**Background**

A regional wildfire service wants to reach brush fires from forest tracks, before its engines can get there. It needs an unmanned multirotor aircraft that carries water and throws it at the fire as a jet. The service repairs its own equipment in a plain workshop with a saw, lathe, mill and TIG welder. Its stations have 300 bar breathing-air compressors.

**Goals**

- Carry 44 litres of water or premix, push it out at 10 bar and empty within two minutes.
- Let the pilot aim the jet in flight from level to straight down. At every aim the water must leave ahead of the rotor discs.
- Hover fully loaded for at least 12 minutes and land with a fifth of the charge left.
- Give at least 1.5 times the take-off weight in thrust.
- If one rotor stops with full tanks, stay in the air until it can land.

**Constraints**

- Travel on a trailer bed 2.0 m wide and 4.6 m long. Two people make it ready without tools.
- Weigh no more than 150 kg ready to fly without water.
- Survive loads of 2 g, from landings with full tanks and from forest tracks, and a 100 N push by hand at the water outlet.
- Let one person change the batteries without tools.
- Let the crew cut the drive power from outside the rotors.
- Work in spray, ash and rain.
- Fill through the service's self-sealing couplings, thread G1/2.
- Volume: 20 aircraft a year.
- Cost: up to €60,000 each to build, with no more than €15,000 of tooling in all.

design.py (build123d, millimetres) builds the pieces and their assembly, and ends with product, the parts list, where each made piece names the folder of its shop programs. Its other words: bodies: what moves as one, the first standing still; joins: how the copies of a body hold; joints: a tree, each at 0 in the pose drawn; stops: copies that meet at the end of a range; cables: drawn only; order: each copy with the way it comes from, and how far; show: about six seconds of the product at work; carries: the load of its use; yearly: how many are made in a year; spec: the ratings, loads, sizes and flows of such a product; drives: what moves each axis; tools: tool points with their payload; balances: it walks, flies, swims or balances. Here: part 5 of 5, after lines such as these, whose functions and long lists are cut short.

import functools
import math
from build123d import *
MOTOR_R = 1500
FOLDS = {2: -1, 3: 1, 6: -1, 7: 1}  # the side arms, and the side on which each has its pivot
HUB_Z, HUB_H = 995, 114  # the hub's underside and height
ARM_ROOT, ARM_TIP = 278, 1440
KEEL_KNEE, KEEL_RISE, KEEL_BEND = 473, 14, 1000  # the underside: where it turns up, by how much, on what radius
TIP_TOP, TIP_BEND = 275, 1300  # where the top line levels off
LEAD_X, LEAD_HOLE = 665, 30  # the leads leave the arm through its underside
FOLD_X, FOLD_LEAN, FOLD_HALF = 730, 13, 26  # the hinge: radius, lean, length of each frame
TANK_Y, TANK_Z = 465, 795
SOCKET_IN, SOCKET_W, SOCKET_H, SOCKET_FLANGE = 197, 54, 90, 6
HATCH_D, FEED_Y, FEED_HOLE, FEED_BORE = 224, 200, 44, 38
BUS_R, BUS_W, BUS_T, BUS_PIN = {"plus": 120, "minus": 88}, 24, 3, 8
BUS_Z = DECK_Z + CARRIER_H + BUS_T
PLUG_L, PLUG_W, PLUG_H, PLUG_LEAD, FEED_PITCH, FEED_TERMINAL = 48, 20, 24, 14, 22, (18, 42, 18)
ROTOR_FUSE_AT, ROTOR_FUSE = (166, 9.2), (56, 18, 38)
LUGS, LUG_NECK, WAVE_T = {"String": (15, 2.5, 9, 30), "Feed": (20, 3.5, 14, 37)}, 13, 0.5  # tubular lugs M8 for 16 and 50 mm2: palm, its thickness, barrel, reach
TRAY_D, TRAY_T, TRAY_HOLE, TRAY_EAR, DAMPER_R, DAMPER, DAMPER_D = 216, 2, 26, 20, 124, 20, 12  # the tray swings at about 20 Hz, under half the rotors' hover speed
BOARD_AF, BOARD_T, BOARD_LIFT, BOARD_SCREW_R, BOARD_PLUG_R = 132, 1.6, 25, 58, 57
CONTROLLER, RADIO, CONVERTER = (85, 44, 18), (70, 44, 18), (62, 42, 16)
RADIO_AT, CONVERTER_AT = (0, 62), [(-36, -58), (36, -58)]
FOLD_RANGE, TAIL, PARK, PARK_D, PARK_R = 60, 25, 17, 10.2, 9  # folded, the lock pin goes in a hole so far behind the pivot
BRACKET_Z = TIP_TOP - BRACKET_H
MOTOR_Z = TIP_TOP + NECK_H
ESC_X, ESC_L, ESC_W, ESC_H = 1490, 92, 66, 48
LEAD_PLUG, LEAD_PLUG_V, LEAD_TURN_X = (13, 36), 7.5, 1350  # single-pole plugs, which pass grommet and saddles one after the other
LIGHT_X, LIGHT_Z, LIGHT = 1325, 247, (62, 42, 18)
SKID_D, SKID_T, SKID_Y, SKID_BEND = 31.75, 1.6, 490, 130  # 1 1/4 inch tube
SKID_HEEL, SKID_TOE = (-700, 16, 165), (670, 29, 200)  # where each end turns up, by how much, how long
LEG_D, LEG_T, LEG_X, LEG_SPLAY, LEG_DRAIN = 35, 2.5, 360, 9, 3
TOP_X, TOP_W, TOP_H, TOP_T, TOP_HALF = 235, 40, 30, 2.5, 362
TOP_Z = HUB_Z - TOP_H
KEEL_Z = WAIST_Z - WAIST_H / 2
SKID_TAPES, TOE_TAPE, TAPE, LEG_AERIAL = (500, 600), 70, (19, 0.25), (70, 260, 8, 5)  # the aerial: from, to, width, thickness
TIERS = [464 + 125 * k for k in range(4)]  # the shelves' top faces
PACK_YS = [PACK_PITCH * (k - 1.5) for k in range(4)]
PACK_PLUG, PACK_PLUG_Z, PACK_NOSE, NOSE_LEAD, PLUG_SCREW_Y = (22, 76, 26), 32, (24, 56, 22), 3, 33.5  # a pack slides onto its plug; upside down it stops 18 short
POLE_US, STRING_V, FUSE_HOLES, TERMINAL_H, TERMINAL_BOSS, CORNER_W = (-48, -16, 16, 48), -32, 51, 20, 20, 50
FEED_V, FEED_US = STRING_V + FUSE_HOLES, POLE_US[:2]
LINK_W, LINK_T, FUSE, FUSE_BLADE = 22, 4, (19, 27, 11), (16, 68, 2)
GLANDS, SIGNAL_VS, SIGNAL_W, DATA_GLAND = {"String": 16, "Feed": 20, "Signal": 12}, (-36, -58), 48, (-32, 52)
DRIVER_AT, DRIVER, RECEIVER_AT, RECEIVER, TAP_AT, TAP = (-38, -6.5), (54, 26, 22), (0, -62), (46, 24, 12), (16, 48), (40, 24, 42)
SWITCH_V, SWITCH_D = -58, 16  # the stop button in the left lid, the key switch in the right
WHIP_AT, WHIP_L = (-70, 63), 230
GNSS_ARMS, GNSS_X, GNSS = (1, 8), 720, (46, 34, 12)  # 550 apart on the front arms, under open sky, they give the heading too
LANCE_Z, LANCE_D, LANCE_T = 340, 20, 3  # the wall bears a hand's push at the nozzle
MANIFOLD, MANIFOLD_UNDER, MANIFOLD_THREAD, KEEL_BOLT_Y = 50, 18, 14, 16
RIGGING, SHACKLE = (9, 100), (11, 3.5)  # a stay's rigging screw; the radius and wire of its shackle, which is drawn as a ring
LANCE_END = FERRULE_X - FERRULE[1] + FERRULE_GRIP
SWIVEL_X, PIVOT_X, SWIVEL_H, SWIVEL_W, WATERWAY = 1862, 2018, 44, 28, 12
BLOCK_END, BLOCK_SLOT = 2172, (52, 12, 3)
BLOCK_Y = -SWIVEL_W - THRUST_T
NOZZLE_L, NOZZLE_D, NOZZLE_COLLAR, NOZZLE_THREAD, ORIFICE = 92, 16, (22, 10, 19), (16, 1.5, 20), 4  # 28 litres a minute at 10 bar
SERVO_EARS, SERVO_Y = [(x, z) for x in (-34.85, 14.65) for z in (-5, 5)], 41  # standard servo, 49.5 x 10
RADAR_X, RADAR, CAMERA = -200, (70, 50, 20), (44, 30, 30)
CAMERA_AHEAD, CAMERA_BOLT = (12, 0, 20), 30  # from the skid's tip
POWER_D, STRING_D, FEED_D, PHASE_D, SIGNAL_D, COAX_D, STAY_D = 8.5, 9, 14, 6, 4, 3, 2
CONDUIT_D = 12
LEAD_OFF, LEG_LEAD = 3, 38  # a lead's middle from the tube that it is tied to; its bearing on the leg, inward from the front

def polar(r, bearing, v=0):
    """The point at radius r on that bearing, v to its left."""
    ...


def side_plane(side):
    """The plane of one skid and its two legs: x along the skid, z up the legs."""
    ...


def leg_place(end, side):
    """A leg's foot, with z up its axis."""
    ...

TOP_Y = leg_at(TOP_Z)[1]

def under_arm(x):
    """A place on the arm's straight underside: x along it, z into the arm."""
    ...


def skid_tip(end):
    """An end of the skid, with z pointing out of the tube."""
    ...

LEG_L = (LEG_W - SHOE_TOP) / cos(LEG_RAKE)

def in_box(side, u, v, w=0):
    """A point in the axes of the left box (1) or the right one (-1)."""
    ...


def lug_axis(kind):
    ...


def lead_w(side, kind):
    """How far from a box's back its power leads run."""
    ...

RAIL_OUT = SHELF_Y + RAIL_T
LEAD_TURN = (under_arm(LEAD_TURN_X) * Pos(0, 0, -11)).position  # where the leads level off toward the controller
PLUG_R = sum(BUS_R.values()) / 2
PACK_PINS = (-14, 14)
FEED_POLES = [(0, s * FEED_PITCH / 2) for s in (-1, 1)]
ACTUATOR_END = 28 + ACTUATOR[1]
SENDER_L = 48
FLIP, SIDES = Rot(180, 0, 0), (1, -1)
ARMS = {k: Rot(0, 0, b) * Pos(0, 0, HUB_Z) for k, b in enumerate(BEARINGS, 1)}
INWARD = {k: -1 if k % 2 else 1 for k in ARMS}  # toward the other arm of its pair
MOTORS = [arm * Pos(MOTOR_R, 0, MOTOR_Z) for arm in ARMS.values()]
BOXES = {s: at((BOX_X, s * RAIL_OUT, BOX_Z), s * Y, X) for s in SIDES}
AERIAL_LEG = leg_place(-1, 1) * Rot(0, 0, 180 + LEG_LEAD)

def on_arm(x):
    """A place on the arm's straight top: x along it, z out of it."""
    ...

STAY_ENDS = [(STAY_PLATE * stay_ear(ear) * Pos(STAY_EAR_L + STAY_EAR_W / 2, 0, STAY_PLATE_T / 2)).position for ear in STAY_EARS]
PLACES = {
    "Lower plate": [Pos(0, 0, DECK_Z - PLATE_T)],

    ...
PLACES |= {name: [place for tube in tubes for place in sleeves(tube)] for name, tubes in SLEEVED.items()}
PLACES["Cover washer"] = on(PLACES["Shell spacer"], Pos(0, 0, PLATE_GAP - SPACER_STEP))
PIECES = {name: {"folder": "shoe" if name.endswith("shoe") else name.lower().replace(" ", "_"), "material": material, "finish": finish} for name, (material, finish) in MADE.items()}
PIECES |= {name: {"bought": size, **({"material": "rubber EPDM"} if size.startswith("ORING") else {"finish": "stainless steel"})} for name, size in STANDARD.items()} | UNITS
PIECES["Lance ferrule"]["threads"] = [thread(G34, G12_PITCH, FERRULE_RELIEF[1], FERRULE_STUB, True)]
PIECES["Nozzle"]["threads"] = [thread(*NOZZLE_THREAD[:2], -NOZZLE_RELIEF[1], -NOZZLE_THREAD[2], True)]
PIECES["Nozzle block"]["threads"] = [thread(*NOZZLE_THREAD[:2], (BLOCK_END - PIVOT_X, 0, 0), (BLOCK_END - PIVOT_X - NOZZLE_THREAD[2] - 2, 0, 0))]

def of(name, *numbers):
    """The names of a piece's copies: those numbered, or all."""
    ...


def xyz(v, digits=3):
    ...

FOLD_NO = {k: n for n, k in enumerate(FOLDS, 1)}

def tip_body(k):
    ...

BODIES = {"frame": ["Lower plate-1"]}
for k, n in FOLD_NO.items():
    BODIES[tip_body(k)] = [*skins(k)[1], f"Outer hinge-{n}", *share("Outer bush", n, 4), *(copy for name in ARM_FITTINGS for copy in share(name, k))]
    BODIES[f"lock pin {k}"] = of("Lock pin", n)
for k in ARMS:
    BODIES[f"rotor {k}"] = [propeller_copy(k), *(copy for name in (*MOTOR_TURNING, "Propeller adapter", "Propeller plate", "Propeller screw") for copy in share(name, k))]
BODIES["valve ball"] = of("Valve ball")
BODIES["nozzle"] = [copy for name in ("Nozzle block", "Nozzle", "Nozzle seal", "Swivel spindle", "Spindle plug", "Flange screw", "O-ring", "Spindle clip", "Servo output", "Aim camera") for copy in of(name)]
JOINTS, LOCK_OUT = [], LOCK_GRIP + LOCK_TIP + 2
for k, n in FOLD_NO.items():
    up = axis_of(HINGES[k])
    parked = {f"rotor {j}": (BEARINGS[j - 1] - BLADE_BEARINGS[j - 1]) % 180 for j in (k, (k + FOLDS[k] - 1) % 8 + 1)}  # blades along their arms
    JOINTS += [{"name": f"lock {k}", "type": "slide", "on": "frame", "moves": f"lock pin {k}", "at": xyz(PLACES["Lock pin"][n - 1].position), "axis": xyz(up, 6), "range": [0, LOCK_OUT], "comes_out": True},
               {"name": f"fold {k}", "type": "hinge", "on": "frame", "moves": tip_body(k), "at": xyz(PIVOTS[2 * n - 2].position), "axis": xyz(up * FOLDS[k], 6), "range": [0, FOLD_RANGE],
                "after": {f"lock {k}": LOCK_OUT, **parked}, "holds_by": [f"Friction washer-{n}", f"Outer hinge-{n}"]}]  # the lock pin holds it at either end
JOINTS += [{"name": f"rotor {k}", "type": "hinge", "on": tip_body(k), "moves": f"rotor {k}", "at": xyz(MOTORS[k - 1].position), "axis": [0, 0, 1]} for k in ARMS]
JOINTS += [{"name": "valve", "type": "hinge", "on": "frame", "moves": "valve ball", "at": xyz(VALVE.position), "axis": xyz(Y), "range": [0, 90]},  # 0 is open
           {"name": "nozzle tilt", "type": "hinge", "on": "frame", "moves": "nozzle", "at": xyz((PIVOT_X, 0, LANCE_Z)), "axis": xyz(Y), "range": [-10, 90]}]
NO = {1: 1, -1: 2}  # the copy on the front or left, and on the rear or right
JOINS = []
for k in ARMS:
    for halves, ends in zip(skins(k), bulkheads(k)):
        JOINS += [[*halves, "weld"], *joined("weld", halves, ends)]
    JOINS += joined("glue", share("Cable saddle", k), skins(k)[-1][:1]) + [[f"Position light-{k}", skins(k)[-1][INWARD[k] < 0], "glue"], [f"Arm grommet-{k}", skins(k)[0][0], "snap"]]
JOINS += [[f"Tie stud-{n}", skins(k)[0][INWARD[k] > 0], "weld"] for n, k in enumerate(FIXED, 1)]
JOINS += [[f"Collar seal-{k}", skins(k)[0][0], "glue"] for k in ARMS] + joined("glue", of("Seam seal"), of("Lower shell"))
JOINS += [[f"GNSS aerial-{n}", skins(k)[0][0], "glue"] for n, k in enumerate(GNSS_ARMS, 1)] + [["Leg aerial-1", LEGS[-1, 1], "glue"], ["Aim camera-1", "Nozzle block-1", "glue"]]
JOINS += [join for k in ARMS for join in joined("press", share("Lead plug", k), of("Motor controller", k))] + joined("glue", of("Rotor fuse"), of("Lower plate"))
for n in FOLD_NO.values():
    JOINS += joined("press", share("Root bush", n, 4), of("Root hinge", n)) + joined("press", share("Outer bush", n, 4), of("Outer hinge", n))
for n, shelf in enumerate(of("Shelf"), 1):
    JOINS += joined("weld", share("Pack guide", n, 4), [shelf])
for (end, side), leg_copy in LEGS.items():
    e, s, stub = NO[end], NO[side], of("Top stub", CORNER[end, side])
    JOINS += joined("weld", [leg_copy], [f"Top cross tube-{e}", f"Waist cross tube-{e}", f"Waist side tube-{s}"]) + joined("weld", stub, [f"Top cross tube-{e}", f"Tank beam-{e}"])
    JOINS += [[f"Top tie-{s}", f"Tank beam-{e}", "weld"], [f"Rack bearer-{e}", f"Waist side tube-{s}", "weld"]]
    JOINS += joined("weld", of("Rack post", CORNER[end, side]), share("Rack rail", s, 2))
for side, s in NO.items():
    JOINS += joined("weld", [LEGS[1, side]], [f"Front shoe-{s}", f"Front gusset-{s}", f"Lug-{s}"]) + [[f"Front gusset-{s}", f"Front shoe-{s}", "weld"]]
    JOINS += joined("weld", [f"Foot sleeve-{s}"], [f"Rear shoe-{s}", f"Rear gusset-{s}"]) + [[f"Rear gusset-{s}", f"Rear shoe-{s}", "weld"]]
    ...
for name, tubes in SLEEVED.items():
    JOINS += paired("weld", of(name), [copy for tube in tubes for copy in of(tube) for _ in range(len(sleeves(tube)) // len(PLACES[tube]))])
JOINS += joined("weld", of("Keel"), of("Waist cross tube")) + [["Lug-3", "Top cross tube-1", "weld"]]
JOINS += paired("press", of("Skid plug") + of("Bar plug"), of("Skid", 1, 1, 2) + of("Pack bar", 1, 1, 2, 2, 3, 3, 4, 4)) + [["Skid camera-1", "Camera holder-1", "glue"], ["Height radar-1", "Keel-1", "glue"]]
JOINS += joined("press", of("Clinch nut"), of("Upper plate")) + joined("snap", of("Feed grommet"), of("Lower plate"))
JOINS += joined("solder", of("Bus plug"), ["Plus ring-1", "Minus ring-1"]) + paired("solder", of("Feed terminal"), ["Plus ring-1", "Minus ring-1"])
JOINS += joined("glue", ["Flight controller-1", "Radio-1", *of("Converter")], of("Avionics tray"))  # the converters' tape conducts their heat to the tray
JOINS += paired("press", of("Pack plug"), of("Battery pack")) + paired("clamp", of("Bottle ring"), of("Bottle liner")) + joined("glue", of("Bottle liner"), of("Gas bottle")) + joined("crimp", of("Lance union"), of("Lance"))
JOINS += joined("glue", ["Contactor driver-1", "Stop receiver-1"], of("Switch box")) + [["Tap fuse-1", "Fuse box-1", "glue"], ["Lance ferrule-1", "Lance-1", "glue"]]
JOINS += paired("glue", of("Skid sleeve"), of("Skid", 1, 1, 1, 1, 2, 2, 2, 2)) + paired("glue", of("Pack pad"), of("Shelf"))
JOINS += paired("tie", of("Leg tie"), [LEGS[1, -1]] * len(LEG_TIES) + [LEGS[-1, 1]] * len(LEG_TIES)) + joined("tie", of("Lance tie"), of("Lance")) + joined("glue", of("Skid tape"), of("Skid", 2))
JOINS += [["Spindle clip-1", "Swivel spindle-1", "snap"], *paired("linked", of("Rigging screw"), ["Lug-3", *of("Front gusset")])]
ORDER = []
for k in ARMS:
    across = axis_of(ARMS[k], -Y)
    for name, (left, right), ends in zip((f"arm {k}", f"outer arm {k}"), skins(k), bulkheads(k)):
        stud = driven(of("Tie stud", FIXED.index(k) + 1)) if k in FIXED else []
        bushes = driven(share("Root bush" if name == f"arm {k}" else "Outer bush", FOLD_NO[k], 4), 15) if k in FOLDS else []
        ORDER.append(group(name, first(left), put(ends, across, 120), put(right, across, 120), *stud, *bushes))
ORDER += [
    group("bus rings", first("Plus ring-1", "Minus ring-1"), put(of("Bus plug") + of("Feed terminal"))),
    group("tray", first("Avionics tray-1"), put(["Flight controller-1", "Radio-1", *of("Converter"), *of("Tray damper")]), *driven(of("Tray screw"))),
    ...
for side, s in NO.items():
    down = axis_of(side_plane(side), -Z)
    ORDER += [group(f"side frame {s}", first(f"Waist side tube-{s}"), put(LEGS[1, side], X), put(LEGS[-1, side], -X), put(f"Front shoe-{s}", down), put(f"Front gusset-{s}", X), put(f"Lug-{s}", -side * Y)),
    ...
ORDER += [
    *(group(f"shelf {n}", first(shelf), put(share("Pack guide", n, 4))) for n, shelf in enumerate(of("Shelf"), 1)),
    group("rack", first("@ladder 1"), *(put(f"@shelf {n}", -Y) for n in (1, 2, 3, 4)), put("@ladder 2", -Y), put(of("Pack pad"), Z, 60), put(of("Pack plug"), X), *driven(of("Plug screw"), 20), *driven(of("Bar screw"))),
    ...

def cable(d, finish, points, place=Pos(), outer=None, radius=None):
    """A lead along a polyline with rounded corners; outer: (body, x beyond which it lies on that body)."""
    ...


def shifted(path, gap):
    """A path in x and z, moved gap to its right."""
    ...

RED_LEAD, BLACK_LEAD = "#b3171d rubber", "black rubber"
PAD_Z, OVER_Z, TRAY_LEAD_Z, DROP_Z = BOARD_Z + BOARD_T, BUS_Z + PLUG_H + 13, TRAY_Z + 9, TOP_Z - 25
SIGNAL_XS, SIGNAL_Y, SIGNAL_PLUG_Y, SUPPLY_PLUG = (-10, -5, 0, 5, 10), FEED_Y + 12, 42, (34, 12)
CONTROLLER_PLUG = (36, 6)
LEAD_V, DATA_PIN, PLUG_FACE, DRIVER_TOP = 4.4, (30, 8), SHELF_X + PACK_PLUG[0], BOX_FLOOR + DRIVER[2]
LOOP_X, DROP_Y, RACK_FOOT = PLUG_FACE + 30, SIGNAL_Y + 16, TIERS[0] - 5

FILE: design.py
def arm_leads(k):
    under = lambda x, u, w: tuple((under_arm(x) * Pos(u, 0, w)).position)[::2]
    level, tip, esc = BUS_Z + PLUG_LEAD - HUB_Z, (tip_body(k), FOLD_X + 15), ESC_X - ESC_L / 2
    loop = [under(LEAD_X, 46, -60), under(LEAD_X, 98, -60), under(LEAD_X, 138, -11)] if k in FOLDS else [under(LEAD_X, 20, -26), under(LEAD_X, 130, -11)]
    path = [(KEEL_KNEE, level), under(LEAD_X, -26, 34), *loop, (LEAD_TURN.X, LEAD_TURN.Z), (esc, LEAD_TURN.Z)]
    plug, fuse_in, fuse_out = PLUG_R + PLUG_L / 2, *(ROTOR_FUSE_AT[0] + s * ROTOR_FUSE[0] / 2 for s in (-1, 1))
    leads = [cable(POWER_D, RED_LEAD, [(x, LEAD_V, level + 1) for x in (plug, fuse_in)], ARMS[k])]
    for s, start, finish in ((1, fuse_out, RED_LEAD), (-1, plug, BLACK_LEAD)):
        *run, (_, z) = shifted([(start, level), *path], -1)
        leads.append(cable(POWER_D, finish, [*((x, s * LEAD_V, z) for x, z in run), *((esc - LEAD_PLUG[1] - u, s * LEAD_PLUG_V, z) for u in (12, 0))], ARMS[k], tip))
    start = [(BOARD_PLUG_R, PAD_Z - HUB_Z), (BOARD_PLUG_R, OVER_Z - HUB_Z), (SOCKET_IN, OVER_Z - HUB_Z)]
    signal = [*start, (ARM_ROOT, OVER_Z - HUB_Z + 1), *shifted([(ARM_ROOT, level), *path], -5.7)[1:]]
    leads.append(cable(SIGNAL_D, BLACK_LEAD, [(x, 0, z) for x, z in signal], ARMS[k], tip))
    phase = [(58, MOTOR_Z + 3.5), (70, MOTOR_Z - 18), (102, TIP_TOP - 28), (92, BRACKET_Z - 36), (ESC_X + ESC_L / 2 - MOTOR_R, BRACKET_Z - 33)]
    leads += [cable(d, finish, [(MOTOR_R + x, v, z) for x, z in phase], ARMS[k], tip) for d, finish, v in (*((PHASE_D, "#6e1418 rubber", v) for v in (-9, 0, 9)), (COAX_D, BLACK_LEAD, 17))]
    light = [(esc, 22, BRACKET_Z - 30), (esc - 30, 26, BRACKET_Z - 30), (esc - 62, 33, LIGHT_Z), (LIGHT_X + LIGHT[0] / 2, 33, LIGHT_Z)]
    return [*leads, cable(COAX_D, BLACK_LEAD, [(x, INWARD[k] * v, z) for x, v, z in light], ARMS[k], tip)]


def gnss_lead(k):
    """Round the arm's flank, in at its grommet, and through the root to the flight controller."""
    top, hole, over, z = on_arm(GNSS_X) * Pos(-GNSS[0] / 2, 0, 4), under_arm(LEAD_X), OVER_Z - HUB_Z, TRAY_LEAD_Z + 5
    outside = [top * Pos(u, v, 0) for u, v in ((0, 0), (-18, 0), (-42, 32))] + [hole * Pos(0, v, w) for v, w in ((32, -15), (10.5, -15), (10.5, 26))]
    points = [*(tuple(place.position) for place in outside), (KEEL_KNEE, 14, over), (SOCKET_IN - 30, 14, over), (DAMPER_R, 14, z - HUB_Z)]
    run = [tuple((ARMS[k] * Pos(x, INWARD[k] * v, w)).position) for x, v, w in points]
    return cable(COAX_D, BLACK_LEAD, [*run, *((x, -INWARD[k] * 17, z) for x in (80, CONTROLLER[0] / 2))])


def box_point(side, u, v, w):
    return tuple((BOXES[side] * Pos(in_box(side, u, v, w))).position)


def power_lead(d, points):
    return cable(d, BLACK_LEAD, points, radius=3.02 * d)


def supply_leads(side):
    """From the end plug of each tier round the front post and back to the box, and from the box up to a bus ring."""
    leads, pin_y = [], side * (PACK_YS[-1] + PACK_PINS[1])
    for k, (tier, u) in enumerate(zip(TIERS, POLE_US)):
        x, y, _ = lug = box_point(side, u, STRING_V - LUGS["String"][3], lead_w(side, "String"))
        z, low, down = tier + PACK_PLUG_Z, TIERS[0] + PACK_PLUG_Z + 10 * k, TOP_X - 12 * k
        leads.append(power_lead(STRING_D, [(PLUG_FACE, pin_y, z), (LOOP_X, pin_y, z), (LOOP_X, y, z), *[(down, y, z), (down, y, low)] * (k > 0), (x, y, low), lug]))
    ring, top = BUS_R["minus" if side > 0 else "plus"] + LUGS["Feed"][3], BUS_Z + FEED_TERMINAL[2] + lug_axis("Feed")
    for u, (_, lane), z in zip(FEED_US, FEED_POLES, (TOP_Z - 50, TOP_Z - 75)):
        x, y, _ = lug = box_point(side, u, FEED_V + LUGS["Feed"][3], lead_w(side, "Feed"))
        leads.append(power_lead(FEED_D, [lug, (x, y, z), (lane, side * FEED_Y, z), (lane, side * FEED_Y, top), (lane, side * ring, top)]))
    return leads


def pack_leads():
    """Loops join a tier's plugs in series; a data lead runs from plug to plug through all tiers, and on to the contactor's driver."""
    loop = lambda x, *ends: [(PLUG_FACE, *ends[0]), *((x, *end) for end in ends), (PLUG_FACE, *ends[1])]
    zs, pairs, end, x = [tier + PACK_PLUG_Z for tier in TIERS], list(zip(PACK_YS, PACK_YS[1:])), PACK_YS[-1] + DATA_PIN[0], PLUG_FACE + 14
    data = [((a + DATA_PIN[0], z + DATA_PIN[1]), (b - DATA_PIN[0], z + DATA_PIN[1])) for z in zs for a, b in pairs]
    data += [[(s * end, z + DATA_PIN[1]) for z in span] for s, span in zip((-1, 1, -1), zip(zs, zs[1:]))]
    (u, w), low, y = DATA_GLAND, zs[0] + DATA_PIN[1], RAIL_OUT + 41
    inside = [box_point(1, *p) for p in ((u, -60, w), (-56, -10, w), (-56, -10, DRIVER_TOP))]
    return [*(power_lead(STRING_D, loop(LOOP_X, (a + PACK_PINS[1], z), (b + PACK_PINS[0], z))) for z in zs for a, b in pairs), *(power_lead(SIGNAL_D, loop(x, *ends)) for ends in data),
            cable(SIGNAL_D, BLACK_LEAD, [(PLUG_FACE, end, low), (x, end, low), (x, y, low), (-80, y, low), (*inside[0][:2], low), *inside])]


def signal_lead(side, lane, *points):
    """From the payload board down through a feed grommet, and on."""
    x = SIGNAL_XS[lane]
    start = [(x, SIGNAL_PLUG_Y, PAD_Z), (x, SIGNAL_PLUG_Y, OVER_Z), (x, SIGNAL_Y, OVER_Z), (x, SIGNAL_Y, HUB_Z - 15)]
    return cable(SIGNAL_D, BLACK_LEAD, [(a, side * b, c) for a, b, c in [*start, *points]])


def drop(lane, x, z=RACK_FOOT):
    """From under a feed grommet down to height z, clear of the feeds."""
    return [(SIGNAL_XS[lane], DROP_Y, DROP_Z), (x, DROP_Y, DROP_Z - 100), (x, DROP_Y, z)]


def into_box(lane, *inside):
    """On the left side: down past a box's front, in at a signal gland, and on."""
    x, v = (-46, -38)[lane], SIGNAL_VS[lane]
    _, y, z = box_point(1, 0, v, SIGNAL_W)
    return [*drop(lane, x, z + 45), (x, y, z), *(box_point(1, *p) for p in inside)]


def tap_leads():
    """Ahead of the contactor, to the converters: minus from the driver's tap on the left; plus on the right, through a fuse and a pole of the key switch for each."""
    (x, cy), z, w, (upper, lower) = CONVERTER_AT[1], TRAY_LEAD_Z, SIGNAL_W, SIGNAL_VS
    down = lambda lane: [(SIGNAL_XS[lane], SIGNAL_Y, z), (SIGNAL_XS[lane], SIGNAL_Y, HUB_Z - 15)]
    minus = [(x + CONVERTER[0] / 2, cy, z), (92, cy, z), (92, 70, z), (40, 150, z), *down(1), *into_box(1, (30, lower, w), (16, -44, w), (-14, -44, w), (-32, -10, w), (-32, -10, DRIVER_TOP))]
    ends = ([(22, upper, w), (5.3, SWITCH_V + 5.3, w)], [(7.5, lower, w)])
    plus = [[(s * x, CONVERTER[1] / 2 - cy, z), (s * x, 150, z), *down(lane), *into_box(lane, *end)] for lane, (s, end) in enumerate(zip((-1, 1), ends))]
    tap = TAP_AT[1] - TAP[1] / 2
    inside = [[(30, FEED_V + LINK_W / 2, TERMINAL_H + 4), (30, tap, TERMINAL_H + 4)], *([(u, tap, 42), (u, SWITCH_V + math.sqrt(7.5**2 - u**2), 42)] for u in (0, 4))]
    return [cable(SIGNAL_D, BLACK_LEAD, minus), *(cable(SIGNAL_D, RED_LEAD, [(a, -b, c) for a, b, c in run]) for run in plus), *(cable(COAX_D, RED_LEAD, [box_point(-1, *p) for p in run]) for run in inside),
            cable(COAX_D, BLACK_LEAD, [(s * (x - CONVERTER[0] / 2), cy, z) for s in SIDES])]


def switch_leads():
    """The driver's: from the payload board, and to contactor, stop button and stop receiver."""
    w, front = SIGNAL_W, DRIVER_AT[0] + DRIVER[0] / 2
    inside = [[(front, DRIVER_AT[1], 22), (10, DRIVER_AT[1], 22)], [(-7.5, SWITCH_V, w - 2), (-22, SWITCH_V, w - 2), (-44, -10, w - 2), (-44, -10, DRIVER_TOP)],
              [(-1, RECEIVER_AT[1] + RECEIVER[1] / 2, 10), (-1, -15, 10), (front, -15, 10)]]
    return [signal_lead(1, 0, *into_box(0, (10, SIGNAL_VS[0], w), (-16, -10, w), (-16, -10, DRIVER_TOP))), *(cable(COAX_D, BLACK_LEAD, [box_point(1, *p) for p in run]) for run in inside)]


def aerial_leads():
    """The radio's second aerial: down through the right grommet, in a conduit round the rear cross tube, and down the left leg."""
    z, under, rear, y = TRAY_LEAD_Z, TOP_Z - CONDUIT_D / 2 - 1, -TOP_X - TOP_W / 2 - CONDUIT_D / 2 - 1, 12 - FEED_Y
    conduit = [(-70, -FEED_Y - 6, under), (rear, -FEED_Y - 6, under), (rear, TOP_Y - 40, under)]
    on_leg = [tuple((AERIAL_LEG * Pos(LEG_D / 2 + LEAD_OFF, 0, h)).position) for h in (LEG_L - 50, LEG_AERIAL[1])]
    return [cable(COAX_D, BLACK_LEAD, [(RADIO[0] / 2, 78, z - 5), (101, 78, z - 5), (101, -50, z - 5), (60, -110, z + 5), (-6, y + 30, z + 5), (-6, y, z + 5), (-4, y, OVER_Z - 2), (0, y, OVER_Z - 14), (0, y, under), (-50, -FEED_Y - 6, under), conduit[0]]),
            cable(CONDUIT_D, "#8a8398 plastic", conduit), cable(SIGNAL_D, "#d8cfb4 plastic", [conduit[-1], (rear, TOP_Y - 15, under), *on_leg])]


def small_leads():
    servo, aim = (PIVOT_X - 30.3, SERVO_Y + 22, LANCE_Z), PLACES["Aim camera"][0].position
    leads = [signal_lead(1, 3, *drop(3, 22), (84, 170, LANCE_Z + 14), (84, ACTUATOR_END, LANCE_Z + 14))]
    leads.append(signal_lead(1, 4, *drop(4, 30), (150, 34, LANCE_Z + 8), (300, 30, LANCE_Z), (380, LANCE_D / 2 + LEAD_OFF, LANCE_Z), (LANCE_END - 120, LANCE_D / 2 + LEAD_OFF, LANCE_Z), (LANCE_END - 60, 27, LANCE_Z + 9), (SWIVEL_X, 27, LANCE_Z + 9),
                             (PIVOT_X - 75, *servo[1:]), servo))
    leads.append(cable(COAX_D, BLACK_LEAD, [(PIVOT_X, SERVO_Y + 29.2, LANCE_Z), (PIVOT_X, SERVO_Y + 50, LANCE_Z), (PIVOT_X + 45, SERVO_Y + 50, LANCE_Z), (PIVOT_X + 70, aim.Y, LANCE_Z), tuple(aim)], outer=("nozzle", PIVOT_X + 20)))
    leads.append(signal_lead(-1, 2, *drop(2, -28), (-120, 30, KEEL_Z - 10), (-135, 10, KEEL_Z - 10), (RADAR_X + RADAR[0] / 2, 0, KEEL_Z - 10)))
    leads.append(signal_lead(-1, 3, *drop(3, -20), (-105, 40, LANCE_Z), (-105, 0, LANCE_Z), (-MANIFOLD / 2 - SENDER_L, 0, LANCE_Z)))
    on_leg = lambda z: tuple((leg_place(1, 1) * Pos(*polar(LEG_D / 2 + LEAD_OFF, -LEG_LEAD), z)).position)
    on_skid = [(side_plane(1) * place).position for place in (Pos(LEG_X + 100, 0, SKID_D / 2 + LEAD_OFF), Pos(SKID_TOE[0] - 35, 0, SKID_D / 2 + LEAD_OFF),
                                                            *(Pos(SKID_TOE[0], 0, 0) * Rot(0, -SKID_TOE[1], 0) * Pos(u, 0, SKID_D / 2 + LEAD_OFF) for u in (35, TOE_TAPE + 30)))]
    on_skid += [(side_plane(1) * skid_tip(1)).position + CAMERA_AHEAD + (u, 0, 10) for u in (-34, 0)]
    leads.append(signal_lead(-1, 4, (30, 290, TOP_Z - 6), (TOP_X + 20, TOP_Y - 32, TOP_Z - 6), on_leg(LEG_L - 60), on_leg(25), *map(tuple, on_skid)))
    z, stub = TRAY_LEAD_Z, HUB_Z + HUB_H - 8
    for s, (x, y) in zip((-1, 1), CONVERTER_AT):
        leads += [cable(SIGNAL_D, RED_LEAD, [(s * 62, y + CONVERTER[1] / 2, z), (s * 67, -12, z), (s * 67, -12, OVER_Z), (s * SUPPLY_PLUG[0], -SUPPLY_PLUG[1], OVER_Z), (s * SUPPLY_PLUG[0], -SUPPLY_PLUG[1], PAD_Z)])]
    fc, radio = CONTROLLER[0] / 2, -RADIO[0] / 2
    return [*leads, cable(SIGNAL_D, BLACK_LEAD, [(fc, 8, z), (68, 8, z), (68, 8, OVER_Z), (*CONTROLLER_PLUG, OVER_Z), (*CONTROLLER_PLUG, PAD_Z)]),
            cable(COAX_D, BLACK_LEAD, [(radio, 50, z), (-56, 50, z), (-56, 12, z), (-fc, 12, z)]), cable(COAX_D, BLACK_LEAD, [(radio, WHIP_AT[1], z), (*WHIP_AT, z), (*WHIP_AT, stub)])]


def stays():  # wire ropes; the thimble eye in the stay plate, which is free to swing in its hole, is not drawn
    return [cable(STAY_D, "stainless steel", [tuple(end), tuple((screw * Pos(0, 0, SHACKLE[0] + RIGGING[1])).position)]) for screw, end in zip(PLACES["Rigging screw"], STAY_ENDS)]


# Supply rails
#   88.8 V (100.8 full), 415 A in loaded hover, 1000 A for seconds: four strings of four packs, one a tier, on 16 mm2 leads; a string carries 104 A in hover and 250 A at
#     the peak. Plus goes through a 175 A fuse for each string in the right box, minus through the contactor in the left; each pole has two 50 mm2 feeds to its bus ring.
#     The supply floats. The contactor latches both ways: it needs no current to stay shut, so no fault of a 12 V rail can open it.
#   Rotors 1 to 8: a bus plug, a 125 A fuse, a red and a black 16 mm2 lead (52 A hover, 125 A peak), the 160 A controller, three phase leads and a thermistor lead. No brakes
#     or encoders: the controllers sense the windings and brake electrically. Each has a PWM line of its own from the flight controller, reports its current and heat, and feeds its position light.
#   12 V flight rail, 1 A: converter 1, backed through a diode by converter 2. It feeds the flight controller, and through it the radio and the GNSS aerials; it never leaves the hub.
#   12 V payload rail, 6 A: converter 2. Every lead that leaves the hub has a fuse of its own on the payload board: valve actuator (0.4 A), tilt servo (4 A stall), aim camera
#     (on the servo's lead), skid camera, height radar, pressure sender, and the contactor's driver with the stop receiver.
#   Each converter has its own 3 A tap fuse, pole of the key switch and plus lead. The key only wakes the avionics: the driver precharges and shuts the contactor when the pilot arms.
#   CAN 1 joins flight controller and payload node; CAN 2 runs in one line through the driver and the sixteen packs' monitors (cells, heat, string current). Each is terminated at both ends.
#   Stop: the button on the left box, or the crew's radio stop from outside the rotors, fires the contactor's trip coil and bars its closing coil until it is reset and the pilot arms again.
#     The contactor's auxiliary contact then drops relay K2, which takes the supply from servo and valve; the valve shuts, and the node reads the stop.
# Air: the bottle's 570 litres are to hold 10 bar to the last of the water. It is refilled in place, at the reducer's nipple.
# The ties that hold the leads to the rack and the top frame are not drawn
CABLES = [*(lead for k in ARMS for lead in arm_leads(k)), *map(gnss_lead, GNSS_ARMS), *supply_leads(1), *supply_leads(-1), *pack_leads(), *tap_leads(), *switch_leads(), *aerial_leads(), *small_leads(), *stays()]


def spin(turns):
    return {f"rotor {k}": 360 * turns * (1 if k % 2 else -1) for k in ARMS}


product = {
    "name": "Firefighting multirotor with eight rotors",
    "yearly": 20,
    "pieces": PIECES,
    "bodies": BODIES,
    "joins": JOINS,
    "joints": JOINTS,
    "stops": [{"joint": f"fold {k}", "at": end, "between": [f"Outer hinge-{n}", f"Root hinge-{n}"]} for k, n in FOLD_NO.items() for end in (0, FOLD_RANGE)],
    "drives": [*({"joint": f"rotor {k}", "by": [f"Motor stator-{k}", f"Motor bell-{k}"], "rated": 16, "peak": 25, "speed": 4200 * 6} for k in ARMS),
               {"joint": "valve", "by": ["Valve actuator-1", "Valve ball-1"], "rated": 3, "peak": 5, "speed": 60},
               {"joint": "nozzle tilt", "by": ["Servo case-1", "Servo output-1"], "rated": 2, "peak": 6, "speed": 300}],
    "tools": [{"on": "Nozzle-1", "at": xyz((BLOCK_END + NOZZLE_L, BLOCK_Y, LANCE_Z)), "payload_kg": 0}, *({"on": f"Tank shell-{s}", "at": xyz((0, side * TANK_Y, TANK_Z)), "payload_kg": 22} for side, s in NO.items())],
    "balances": True,
    "cables": CABLES,
    "order": ORDER,
    "show": [{"move": {"valve": 90, **spin(1)}, "seconds": 1}, {"move": {"valve": 0, "nozzle tilt": 10, **spin(4)}, "seconds": 1.5, "steady": True},
             {"move": {"nozzle tilt": 65, **spin(8)}, "seconds": 2, "steady": True}, {"move": {"nozzle tilt": 0, **spin(11)}, "seconds": 1.5, "steady": True}],
    "carries": [{"on": of("Tank shell"), "newtons": 440}],
    "spec": {
        "grams": 135000,
        "volts": 88.8,
        "loads": [*({"on": f"Motor bracket-{k}", "newtons": 440, "way": [0, 0, 1], "at": xyz(MOTORS[k - 1].position)} for k in (1, 2)), {"in": "Tank shell-1", "bar": 10}],
        "flows": [{"of": "water", "bar": 10, "in": xyz((40, TANK_Y, TANK_Z)), "out": xyz((BLOCK_END + NOZZLE_L - 2, BLOCK_Y, LANCE_Z)), "open": {"valve": 0}, "shut": {"valve": 90}, "bore": 3.5}],
    },
}
